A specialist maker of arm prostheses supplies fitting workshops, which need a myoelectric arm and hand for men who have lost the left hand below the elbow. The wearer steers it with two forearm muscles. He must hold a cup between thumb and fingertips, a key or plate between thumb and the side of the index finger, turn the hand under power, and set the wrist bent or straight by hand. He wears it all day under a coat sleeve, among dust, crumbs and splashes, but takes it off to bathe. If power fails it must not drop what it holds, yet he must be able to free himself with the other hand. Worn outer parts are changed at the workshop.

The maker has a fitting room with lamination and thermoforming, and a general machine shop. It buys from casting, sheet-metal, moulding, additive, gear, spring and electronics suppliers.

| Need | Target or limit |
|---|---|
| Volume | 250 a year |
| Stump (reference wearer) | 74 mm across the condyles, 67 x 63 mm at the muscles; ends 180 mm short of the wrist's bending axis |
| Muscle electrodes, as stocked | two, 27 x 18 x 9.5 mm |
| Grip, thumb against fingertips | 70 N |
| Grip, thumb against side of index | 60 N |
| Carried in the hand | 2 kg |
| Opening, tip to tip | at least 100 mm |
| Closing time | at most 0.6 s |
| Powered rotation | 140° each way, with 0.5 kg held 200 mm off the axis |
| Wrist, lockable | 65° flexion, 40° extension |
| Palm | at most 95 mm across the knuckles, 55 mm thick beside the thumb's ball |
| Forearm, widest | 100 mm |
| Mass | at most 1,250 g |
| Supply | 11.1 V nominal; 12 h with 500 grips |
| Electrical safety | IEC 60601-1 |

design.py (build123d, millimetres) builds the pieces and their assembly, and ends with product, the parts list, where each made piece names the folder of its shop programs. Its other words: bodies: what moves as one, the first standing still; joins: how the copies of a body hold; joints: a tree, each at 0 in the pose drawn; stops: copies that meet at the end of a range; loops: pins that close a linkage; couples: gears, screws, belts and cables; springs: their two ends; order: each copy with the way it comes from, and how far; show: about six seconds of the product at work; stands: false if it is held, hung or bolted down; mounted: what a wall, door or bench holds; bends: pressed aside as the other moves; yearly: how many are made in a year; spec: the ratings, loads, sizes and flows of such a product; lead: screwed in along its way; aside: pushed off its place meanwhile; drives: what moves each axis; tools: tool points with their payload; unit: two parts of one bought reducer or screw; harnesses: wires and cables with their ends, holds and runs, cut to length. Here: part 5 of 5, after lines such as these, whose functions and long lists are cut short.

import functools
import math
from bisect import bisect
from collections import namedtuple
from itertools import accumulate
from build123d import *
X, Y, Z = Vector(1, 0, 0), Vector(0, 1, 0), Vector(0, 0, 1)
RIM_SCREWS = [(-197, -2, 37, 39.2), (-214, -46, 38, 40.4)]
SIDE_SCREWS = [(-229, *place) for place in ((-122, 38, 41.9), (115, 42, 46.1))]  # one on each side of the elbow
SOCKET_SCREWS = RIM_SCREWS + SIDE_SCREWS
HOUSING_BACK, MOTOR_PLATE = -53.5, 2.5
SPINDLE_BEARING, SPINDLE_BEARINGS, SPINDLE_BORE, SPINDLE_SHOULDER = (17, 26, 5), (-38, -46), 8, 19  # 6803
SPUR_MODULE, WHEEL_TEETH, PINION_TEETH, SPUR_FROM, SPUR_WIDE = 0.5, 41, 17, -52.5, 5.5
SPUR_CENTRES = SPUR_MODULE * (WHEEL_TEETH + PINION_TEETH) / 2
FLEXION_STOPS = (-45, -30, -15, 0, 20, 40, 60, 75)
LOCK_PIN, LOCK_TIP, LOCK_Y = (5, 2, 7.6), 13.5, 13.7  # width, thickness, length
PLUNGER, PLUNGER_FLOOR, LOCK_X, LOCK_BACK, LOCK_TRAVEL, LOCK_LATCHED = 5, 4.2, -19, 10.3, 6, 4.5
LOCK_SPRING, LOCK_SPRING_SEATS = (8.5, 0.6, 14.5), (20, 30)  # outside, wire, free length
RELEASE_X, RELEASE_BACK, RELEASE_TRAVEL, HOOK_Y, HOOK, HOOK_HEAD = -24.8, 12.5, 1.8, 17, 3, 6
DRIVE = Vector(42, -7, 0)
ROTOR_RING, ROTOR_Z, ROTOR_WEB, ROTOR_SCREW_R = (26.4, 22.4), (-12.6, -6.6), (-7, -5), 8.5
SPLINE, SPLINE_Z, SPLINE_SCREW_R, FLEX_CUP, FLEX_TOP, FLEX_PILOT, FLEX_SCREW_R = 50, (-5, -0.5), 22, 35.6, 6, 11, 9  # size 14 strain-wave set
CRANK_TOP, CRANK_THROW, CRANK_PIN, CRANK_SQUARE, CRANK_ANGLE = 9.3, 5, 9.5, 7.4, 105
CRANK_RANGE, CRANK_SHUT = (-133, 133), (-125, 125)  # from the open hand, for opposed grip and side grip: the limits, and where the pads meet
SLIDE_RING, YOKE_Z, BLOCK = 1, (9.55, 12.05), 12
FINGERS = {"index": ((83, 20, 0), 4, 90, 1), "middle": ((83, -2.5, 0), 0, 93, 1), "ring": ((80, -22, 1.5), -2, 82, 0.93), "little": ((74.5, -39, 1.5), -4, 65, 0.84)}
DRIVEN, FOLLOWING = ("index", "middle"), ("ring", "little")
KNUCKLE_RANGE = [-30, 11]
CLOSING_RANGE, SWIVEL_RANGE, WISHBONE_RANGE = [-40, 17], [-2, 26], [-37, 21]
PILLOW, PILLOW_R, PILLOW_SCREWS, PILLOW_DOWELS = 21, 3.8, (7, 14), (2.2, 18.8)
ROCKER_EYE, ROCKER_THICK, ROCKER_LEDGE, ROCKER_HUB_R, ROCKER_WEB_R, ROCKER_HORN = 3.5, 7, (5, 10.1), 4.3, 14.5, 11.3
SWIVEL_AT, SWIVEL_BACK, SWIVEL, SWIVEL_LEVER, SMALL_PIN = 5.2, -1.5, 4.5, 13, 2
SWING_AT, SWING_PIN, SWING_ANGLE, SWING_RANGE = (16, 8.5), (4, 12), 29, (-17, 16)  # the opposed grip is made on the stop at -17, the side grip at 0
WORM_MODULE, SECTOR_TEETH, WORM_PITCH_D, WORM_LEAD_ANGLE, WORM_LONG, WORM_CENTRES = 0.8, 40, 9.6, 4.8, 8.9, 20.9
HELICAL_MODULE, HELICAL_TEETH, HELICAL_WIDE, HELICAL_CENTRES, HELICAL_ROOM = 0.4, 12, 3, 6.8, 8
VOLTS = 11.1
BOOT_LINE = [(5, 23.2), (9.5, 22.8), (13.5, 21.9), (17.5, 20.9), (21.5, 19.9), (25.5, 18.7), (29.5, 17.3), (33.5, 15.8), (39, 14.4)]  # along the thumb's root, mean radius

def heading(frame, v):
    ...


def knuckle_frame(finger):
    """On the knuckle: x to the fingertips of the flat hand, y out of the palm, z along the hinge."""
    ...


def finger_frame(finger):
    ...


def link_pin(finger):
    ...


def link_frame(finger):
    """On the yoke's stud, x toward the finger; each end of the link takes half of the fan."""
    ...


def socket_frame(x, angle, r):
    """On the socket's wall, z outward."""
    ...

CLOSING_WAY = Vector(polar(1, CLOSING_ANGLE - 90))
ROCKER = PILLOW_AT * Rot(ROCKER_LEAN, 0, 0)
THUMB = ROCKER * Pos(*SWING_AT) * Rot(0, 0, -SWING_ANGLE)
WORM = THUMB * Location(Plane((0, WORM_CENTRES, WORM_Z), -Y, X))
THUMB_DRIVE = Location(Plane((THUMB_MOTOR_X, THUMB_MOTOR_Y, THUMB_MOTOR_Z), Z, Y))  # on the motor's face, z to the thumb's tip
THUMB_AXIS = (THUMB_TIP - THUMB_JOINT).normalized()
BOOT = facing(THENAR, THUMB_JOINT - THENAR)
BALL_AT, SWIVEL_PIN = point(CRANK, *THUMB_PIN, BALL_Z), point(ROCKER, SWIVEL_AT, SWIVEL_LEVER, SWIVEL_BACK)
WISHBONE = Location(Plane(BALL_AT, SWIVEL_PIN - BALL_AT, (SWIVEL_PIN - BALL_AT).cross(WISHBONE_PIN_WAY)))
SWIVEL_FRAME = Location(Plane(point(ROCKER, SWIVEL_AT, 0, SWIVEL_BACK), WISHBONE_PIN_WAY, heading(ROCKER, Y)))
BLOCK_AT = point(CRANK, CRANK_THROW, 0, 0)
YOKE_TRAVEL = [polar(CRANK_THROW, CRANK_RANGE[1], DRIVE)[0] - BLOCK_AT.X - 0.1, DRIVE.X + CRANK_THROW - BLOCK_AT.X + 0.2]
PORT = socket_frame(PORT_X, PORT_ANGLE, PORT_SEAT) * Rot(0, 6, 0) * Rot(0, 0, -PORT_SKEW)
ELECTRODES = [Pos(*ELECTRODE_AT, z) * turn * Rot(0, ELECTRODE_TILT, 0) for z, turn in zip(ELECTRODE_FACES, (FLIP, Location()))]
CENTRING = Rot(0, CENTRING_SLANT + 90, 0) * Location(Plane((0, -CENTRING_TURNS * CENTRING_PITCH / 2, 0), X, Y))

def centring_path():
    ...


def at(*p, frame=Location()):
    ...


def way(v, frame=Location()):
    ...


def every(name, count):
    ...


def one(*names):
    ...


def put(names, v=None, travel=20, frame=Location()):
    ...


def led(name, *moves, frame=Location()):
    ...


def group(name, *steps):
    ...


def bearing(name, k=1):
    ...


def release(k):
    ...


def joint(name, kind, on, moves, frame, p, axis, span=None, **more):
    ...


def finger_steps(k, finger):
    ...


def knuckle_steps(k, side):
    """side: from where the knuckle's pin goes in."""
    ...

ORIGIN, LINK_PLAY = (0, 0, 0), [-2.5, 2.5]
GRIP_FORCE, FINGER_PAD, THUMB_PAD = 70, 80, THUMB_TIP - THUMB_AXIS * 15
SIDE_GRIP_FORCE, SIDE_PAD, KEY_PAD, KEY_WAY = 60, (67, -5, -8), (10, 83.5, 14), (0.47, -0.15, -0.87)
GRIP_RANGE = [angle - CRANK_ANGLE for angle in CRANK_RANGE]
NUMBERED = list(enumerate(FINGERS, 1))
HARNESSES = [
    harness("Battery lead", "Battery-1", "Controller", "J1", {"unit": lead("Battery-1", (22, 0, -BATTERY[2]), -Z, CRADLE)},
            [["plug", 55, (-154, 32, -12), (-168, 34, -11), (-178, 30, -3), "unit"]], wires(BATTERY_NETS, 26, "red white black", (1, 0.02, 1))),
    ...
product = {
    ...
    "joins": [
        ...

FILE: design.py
        *(join for k in (1, 2) for join in ([f"Electrode-{k}", f"Electrode mount-{k}", "press"], [f"Wrist button-{k}", f"Release plunger-{k}", "glue"], [f"Electrode mount-{k}", "Inner socket-1", "snap"],
                                            [f"Pivot bush-{k + 4}", "Thumb bracket-1", "press"], [f"Wing pad-{k}", "Inner socket-1", "glue"], [f"Board post-{k}", "Palm frame-1", "press"],
                                            *([f"Pull link-{k}", f"{name}-{k}", "overmould"] for name in ("Link cable", "Post bush", "Link bush")))),
        *([f"Socket insert-{k}", "Inner socket-1", "press"] for k in range(1, len(SOCKET_SCREWS) + 1)),
        *(join for k, finger in NUMBERED for join in (
            [f"{finger.title()} cover-1", f"{finger.title()} core-1", "overmould"], [f"Knuckle mount-{k}", f"{finger.title()} core-1", "press"],
            [f"Pivot bush-{k}", f"Knuckle mount-{k}", "press"], [f"Link pin-{k}", f"{finger.title()} core-1", "press" if finger in DRIVEN else "glue"],
            [f"{finger.title()} sleeve-1", f"{finger.title()} cover-1", "snap"],
            [f"Pin clip-{k}", f"Knuckle pin-{k}" if finger in DRIVEN else f"Follower pin-{k - 2}", "snap"],
            [f"Bracket dowel-{k}", "Palm frame-1", "glue"], [f"Spring eye-{k}", f"Follower spring-{(k + 1) // 2}", "solder"])),
    ],
    "joints": [
        joint("rotation", "hinge", "socket", "wrist", Location(), (SPINDLE_BEARINGS[0], 0, 0), X, [-160, 160]),
        joint("rotator pinion", "hinge", "socket", "rotator pinion", Location(), (HOUSING_BACK, SPUR_CENTRES, 0), X),
        joint("wrist lock", "slide", "wrist", "lock", Location(), (LOCK_X, LOCK_Y, 0), -Y, [0, LOCK_TRAVEL]),
        *(joint(f"release {k}", "slide", "wrist", f"release {k}", Location(), (RELEASE_X, side * HOOK_Y, 0), Y * -side, [0, RELEASE_TRAVEL]) for k, side in ((1, 1), (2, -1))),
        joint("wrist flexion", "hinge", "wrist", "hand", Location(), ORIGIN, -Y, [FLEXION_STOPS[0], FLEXION_STOPS[-1]],
              after={"wrist lock": LOCK_LATCHED}, holds_by=one("Lock pin", "Lock sector"), flexes="Wrist bellows-1"),
        joint("grip", "hinge", "hand", "crank", Pos(DRIVE), (0, 0, FLEX_TOP), Z, GRIP_RANGE),
        joint("grip rotor", "hinge", "hand", "rotor", Pos(DRIVE), (0, 0, ROTOR_WEB[0]), Z),
        joint("yoke", "slide", "hand", "yoke", Pos(BLOCK_AT), (0, 0, YOKE_Z[0]), X, YOKE_TRAVEL),
        joint("slide block", "slide", "yoke", "block", Pos(BLOCK_AT), (0, 0, YOKE_Z[0]), Y, [DRIVE.Y + side * (CRANK_THROW + 0.1) - BLOCK_AT.Y for side in (-1, 1)]),
        *(joint(f"{finger} knuckle", "hinge", "hand", finger, knuckle_frame(finger), ORIGIN, Z, KNUCKLE_RANGE) for finger in FINGERS),
        *(joint(f"{finger} link", "ball", "yoke", f"{finger} link", link_frame(finger), ORIGIN, Z, LINK_PLAY) for finger in FINGERS),
        joint("thumb closing", "hinge", "hand", "rocker", ROCKER, (PILLOW / 2, 0, 0), X, CLOSING_RANGE),
        joint("thumb swivel", "hinge", "rocker", "swivel", SWIVEL_FRAME, (0, 0, ROCKER_LEDGE[1]), Z, SWIVEL_RANGE),
        joint("wishbone", "hinge", "swivel", "wishbone", SWIVEL_FRAME, (0, 0, SWIVEL_LEVER), X, WISHBONE_RANGE),
        joint("thumb swing", "hinge", "rocker", "thumb", THUMB, ORIGIN, -Z, list(SWING_RANGE)),
        joint("worm", "hinge", "thumb", "worm", WORM, ORIGIN, Z),
        joint("thumb pinion", "hinge", "thumb", "thumb pinion", THUMB * THUMB_DRIVE, ORIGIN, Z),
    ],
    "loops": [{"between": ["block", "crank"], "at": at(BLOCK_AT + Z * sum(YOKE_Z) / 2), "axis": way(Z)},
              *({"between": [f"{finger} link", finger], "at": at(link_pin(finger)), "axis": way(Z, knuckle_frame(finger)), "type": "ball"} for finger in FINGERS),
              {"between": ["wishbone", "crank"], "at": at(BALL_AT), "axis": way(Z), "type": "ball"}],
    "couples": [{"follows": "rotator pinion", "drive": "rotation", "ratio": -WHEEL_TEETH / PINION_TEETH, "between": one("Rotator pinion", "Rotator wheel")},
                {"follows": "grip rotor", "drive": "grip", "ratio": -100, "between": one("Wave generator", "Flexspline"), "unit": True},
                {"follows": "worm", "drive": "thumb swing", "ratio": SECTOR_TEETH, "between": one("Worm", "Worm sector")},
                {"follows": "thumb pinion", "drive": "worm", "ratio": -1, "between": one("Thumb pinion", "Worm shaft")}],
    "stops": [*({"joint": "wrist flexion", "at": end, "between": one("Lock sector", "Stop pin")} for end in (FLEXION_STOPS[0], FLEXION_STOPS[-1])),
              *({"joint": "wrist lock", "at": end, "between": one("Lock pin", "Wrist fork")} for end in (0, LOCK_TRAVEL)),
              *({"joint": f"release {k}", "at": end, "between": [f"Release hook-{k}", "Wrist fork-1"]} for k in (1, 2) for end in (0, RELEASE_TRAVEL)),
              {"joint": "thumb swing", "at": SWING_RANGE[0], "between": one("Thumb gearbox", "Thumb rocker")}],
    "springs": [*({"copy": f"Button spring-{k}", "from": ["wrist", at(RELEASE_X, side * PLUNGER_FLOOR, 0)], "to": [f"release {k}", at(RELEASE_X, side * RELEASE_BACK, 0)]}
                  for k, side in ((1, 1), (2, -1))),
                {"copy": "Lock spring-1", "from": ["wrist", at(0, LOCK_SPRING_SEATS[0], 0)], "to": ["lock", at(0, LOCK_SPRING_SEATS[1], 0)]},
                {"copy": "Centring spring-1", "from": ["wrist", at(centring_path()[-1] @ 1, frame=CENTRING)], "to": ["hand", at(centring_path()[0] @ 0, frame=CENTRING)]},
                {"copy": "Thumb bellows-1", "from": ["hand", at(0, 0, BOOT_LINE[0][0], frame=BOOT)], "to": ["thumb", at(0, 0, BOOT_LINE[-1][0], frame=BOOT)]}],
    # The root of each finger sleeve is bonded into the palm shell, which holds it back while the finger moves; the bond lies between two bodies and isn't listed
    "bends": [*(one(f"{finger.title()} sleeve", "Palm shell") for finger in FINGERS), one("Palm shell", "Thumb gearbox"), one("Latch wire", "Wrist fork")],
    # Only the grip has a true brake: the rotator is held by its gear motor's backstop, and the thumb by its self-locking worm
    "drives": [{"joint": "rotation", "by": one("Rotator motor", "Rotator motor shaft"), "rated": 1.5, "peak": 2.2, "speed": 150, "brake": True},
               {"joint": "grip", "by": one("Stator", "Magnet ring"), "rated": 3.8, "peak": 6.2, "speed": 300, "brake": True},
               {"joint": "thumb swing", "by": one("Thumb motor", "Thumb motor shaft"), "rated": 0.35, "peak": 0.55, "speed": 28, "brake": True}],
    "harnesses": HARNESSES,
    "tools": [{"on": "Palm frame-1", "at": at(70, 5, 45), "payload_kg": 2}],
    "order": [
        *(step for k, finger in NUMBERED for step in finger_steps(k, finger)),
        group("rotor", put("Rotor shaft-1"), put(one("Magnet ring", "Brake disc"), -Z), put(bearing("Rotor"), -Z), put(bearing("Rotor", 2), Z), put("Wave generator-1", Z),
              put(every("Wave screw", 4), Z)),
        group("motor", put("Motor can-1"), put(one("Brake coil", "Stator"), Z), put(every("Brake screw", 2), -Z), put("@rotor", Z), put("Magnet carrier-1", -Z), put("Sensor magnet-1", -Z)),
        group("crank", put("Crank disc-1"), put(bearing("Crank"), -Z), put("Flexspline-1", -Z), put(every("Flexspline screw", 5), Z), put("Crank stud-1", Z)),
        group("wishbone", put("Thumb wishbone-1"), put(one("Joint ring", "Joint ball"), Z, 8, WISHBONE), put("Thumb crank-1", -Z, 8), put("Ball stud-1", Z, 10)),
        group("thumb motor", put(one("Thumb motor", "Thumb motor shaft")), put("Thumb pinion-1", -Y, 8, THUMB)),
        group("thumb body", put("Thumb core-1"), put("Thumb cover-1", Y, 80, THUMB)),
        group("gearbox", put("Thumb gearbox-1"), led("Thrust bush-1", X * -4, Z * 12, frame=THUMB), led("Tail bush-1", X * 4, Z * 12, frame=THUMB), put("Worm-1", Z, 14, THUMB),
              put("Worm shaft-1", X, 28, THUMB), put("Gear cap-1", X, 6, THUMB),
              {**put("@thumb motor", Y, 24, THUMB), "lead": math.pi * HELICAL_CENTRES, "at": at(*ORIGIN, frame=THUMB * THUMB_DRIVE)}),
        group("thumb", put("Thumb rocker-1"), put("Worm sector-1", Z, 10, ROCKER), put([*every("Sector dowel", 2), "Sector screw-1"], -Z, 10, ROCKER), put("Swivel bush-1", -Y, 22, ROCKER),
              put("Thumb swivel-1", -Y, 22, ROCKER), put("@gearbox", Y, 22, THUMB), put("Swing pin-1", -Z, 15, THUMB)),
        group("thumb bracket", put("Thumb bracket-1"), put("Pivot bush-5", -X, 12, ROCKER), put("Pivot bush-6", X, 12, ROCKER), put("@thumb", Y, 20, ROCKER), put("Rocker axle-1", -X, 32, ROCKER)),
        group("centring", put("Centring spring-1"), put("Spring sleeve-1", Y)),
        group("knuckle", put("Wrist knuckle-1"), put("@centring", -X, 25), put(one("Centring pin", "Lock sector dowel"), Y), put("Centring pin-2", -Y), put("Lock sector-1", Y),
              put("Wrist bush-1", Y), put("Wrist bush-2", -Y)),
        group("lock button", put("Lock button-1"), put(one("Lock button pin", "Latch wire"), -Y)),
        group("wrist", put("Wrist fork-1"), put([*every("Coupling dowel", 2), "Coaxial jack-1"], -X), put("Button spring-1", Y), put("Button spring-2", -Y),
              put(one("Lock plunger", "Release plunger"), Y), put("Release plunger-2", -Y), put("Lock pin-1", X, 30), put(every("Release hook", 2), -X),
              put("Wrist button-1", Y), put("Wrist button-2", -Y), put("@knuckle", X, 30), put(one("Short wrist axle", "Stop pin"), Y), put("Long wrist axle-1", -Y, 30),
              put("Lock spring-1", Y), put("@lock button", Y, 36)),
        group("rotator drive", put("Motor plate-1"), put(one("Rotator motor", "Rotator motor shaft"), -X), put(every("Rotator motor screw", 2), X),
              put(one("Rotator pinion", "Coaxial plug"), X)),
        group("spindle", put("Spindle-1"), put("Tolerance ring-1", -X), put("Rotator wheel-1", -X)),

        group("rotator", put("Rotator housing-1"), put(bearing("Spindle"), X), put(["Bearing spacer-1", *every("Motor plate dowel", 2)], -X, 25),
              put(bearing("Spindle", 2), -X), put("@spindle", -X, 25), put("@rotator drive", -X, 40), put([*every("Motor plate screw", 3), "Home switch-1"], -X, 50)),
        group("power pack", put("Battery cradle-1"), put("Controller board-1", -Z), put("Controller lid-1", -Z), put(every("Lid screw", 2), Z, 30), put("Battery-1", -X, 80)),
        group("port", put("Port housing-1"), put(one("Charging jack", "Power button"), Z, 12, PORT)),
        *(group(f"electrode {k}", put(f"Electrode-{k}"), put(f"Electrode mount-{k}", Z, 14, frame)) for k, frame in enumerate(ELECTRODES, 1)),
        group("inner socket", put("Inner socket-1"), *(put(f"Socket insert-{k}", Z, 8, socket_frame(x, angle, 0)) for k, (x, angle, _, _) in enumerate(SOCKET_SCREWS, 1)),
              *(put(f"@electrode {k}", Z, 14, frame) for k, frame in enumerate(ELECTRODES, 1)), put("Battery pad-1", X), put("Wing pad-1", Z), put("Wing pad-2", -Z)),
        group("coupling", put("Coupling plate-1"), put("Home magnet-1", -X)),
        group("forearm", put("Outer socket-1"), put("Socket ring-1", X), put("@rotator", X, 70), put(every("Rotator screw", 4), X),
              led("@power pack", X * -40, (-20, 8, -5), X * -130), put(every("Cradle screw", 2), -X, 180), put("@port", Z, 12, PORT), put("@inner socket", -X, 110),
              *(put(f"{name}-{k}", Z, 14, socket_frame(x, angle, 0)) for name, screws in (("Rim screw", RIM_SCREWS), ("Side washer", SIDE_SCREWS), ("Side screw", SIDE_SCREWS))
                for k, (x, angle, _, _) in enumerate(screws, 1)),
              put("@coupling", X), put(every("Coupling screw", 4), X)),
        put("Palm frame-1"), put([*every("Board post", 2), "Circular spline-1"], -Z), put(every("Spline screw", 6), -Z), put("@crank", Z), put("@motor", -Z, 30),
        put(every("Can screw", 3), -Z), put("Slide ring-1", Z),
        put("Yoke plate-1", Z), put([*every("Yoke guide", 2), "Slide block-1"], Z),
        *(step for k, side in ((2, -1), (1, -1), (3, 1), (4, 1)) for step in knuckle_steps(k, side)),
        put("@thumb bracket", -CLOSING_WAY, 30), put(every("Thumb bracket dowel", 2), -Z), put(every("Thumb bracket screw", 2), -Z),
        put("@wishbone", Z, 15), put("Crank washer-1", Z, 8), put("Crank nut-1", Z, 8),
        put("Wishbone pin-1", X, 12, SWIVEL_FRAME), put("Palm guard-1", Z, 14), put([*every("Guide screw", 2), "Slide ring screw-1"], Z, 14),
        put("@wrist", -X, 30), put([*every("Wrist screw", 3), "Cable clip-1"], -Z),
        put("Hand board-1", -Z), put(every("Board screw", 2), -Z),
        put("Palm shell-1", X, 130), *(put(f"{finger.title()} sleeve-1", X, 100, finger_frame(finger)) for finger in FINGERS),
        put("@thumb body", Y, 45, THUMB), put("Thumb screw-1", -X, 12, THUMB), put("Thumb bellows-1", THUMB_AXIS, 110), put("Wrist bellows-1", -X, 50),
        put("Back panel-1", -Z), put([*every("Short panel screw", 2), *every("Long panel screw", 2)], -Z),
        {**put("@forearm", -X, 30), "aside": {name: way(Y * -side * RELEASE_TRAVEL) for k, side in ((1, 1), (2, -1)) for name in release(k)}},
    ],
    "show": [{"move": {"grip": -CRANK_ANGLE}, "seconds": 0.6},
             {"move": {"thumb swing": SWING_RANGE[0], "rotation": 55}, "seconds": 0.7},
             {"move": {"grip": CRANK_SHUT[0] - CRANK_ANGLE}, "seconds": 0.6},
             {"move": {"rotation": -110}, "seconds": 1.2},
             {"move": {"grip": -CRANK_ANGLE, "rotation": 0, "wrist lock": LOCK_TRAVEL}, "seconds": 0.8},
             {"move": {"thumb swing": 0, "wrist flexion": 20, "wrist lock": LOCK_LATCHED}, "seconds": 0.6},
             {"move": {"wrist flexion": 0, "wrist lock": LOCK_TRAVEL}, "seconds": 0.5},
             {"move": {"grip": CRANK_SHUT[1] - CRANK_ANGLE, "wrist lock": 0}, "seconds": 0.7},
             {"move": {"grip": 0}, "seconds": 0.3}],
    "stands": False,
    "mounted": ["Inner socket-1"],
    "spec": {"grams": 1032, "volts": VOLTS,
             "loads": [{"on": "Thumb cover-1", "newtons": GRIP_FORCE, "at": at(THUMB_PAD), "way": way((THUMB_PAD - ROCKER.position).cross(heading(ROCKER, X)).normalized())},
                       *({"on": f"{finger.title()} cover-1", "newtons": GRIP_FORCE / 2, "at": at(FINGER_PAD, 0, 0, frame=finger_frame(finger)), "way": way(-Y, finger_frame(finger))}
                         for finger in DRIVEN),
                       {"on": "Thumb cover-1", "newtons": SIDE_GRIP_FORCE, "at": at(*KEY_PAD, frame=THUMB), "way": way(Vector(KEY_WAY).normalized(), THUMB)},
                       {"on": "Index cover-1", "newtons": SIDE_GRIP_FORCE, "at": at(*SIDE_PAD, frame=finger_frame("index")), "way": way(Z, finger_frame("index"))}]},
}
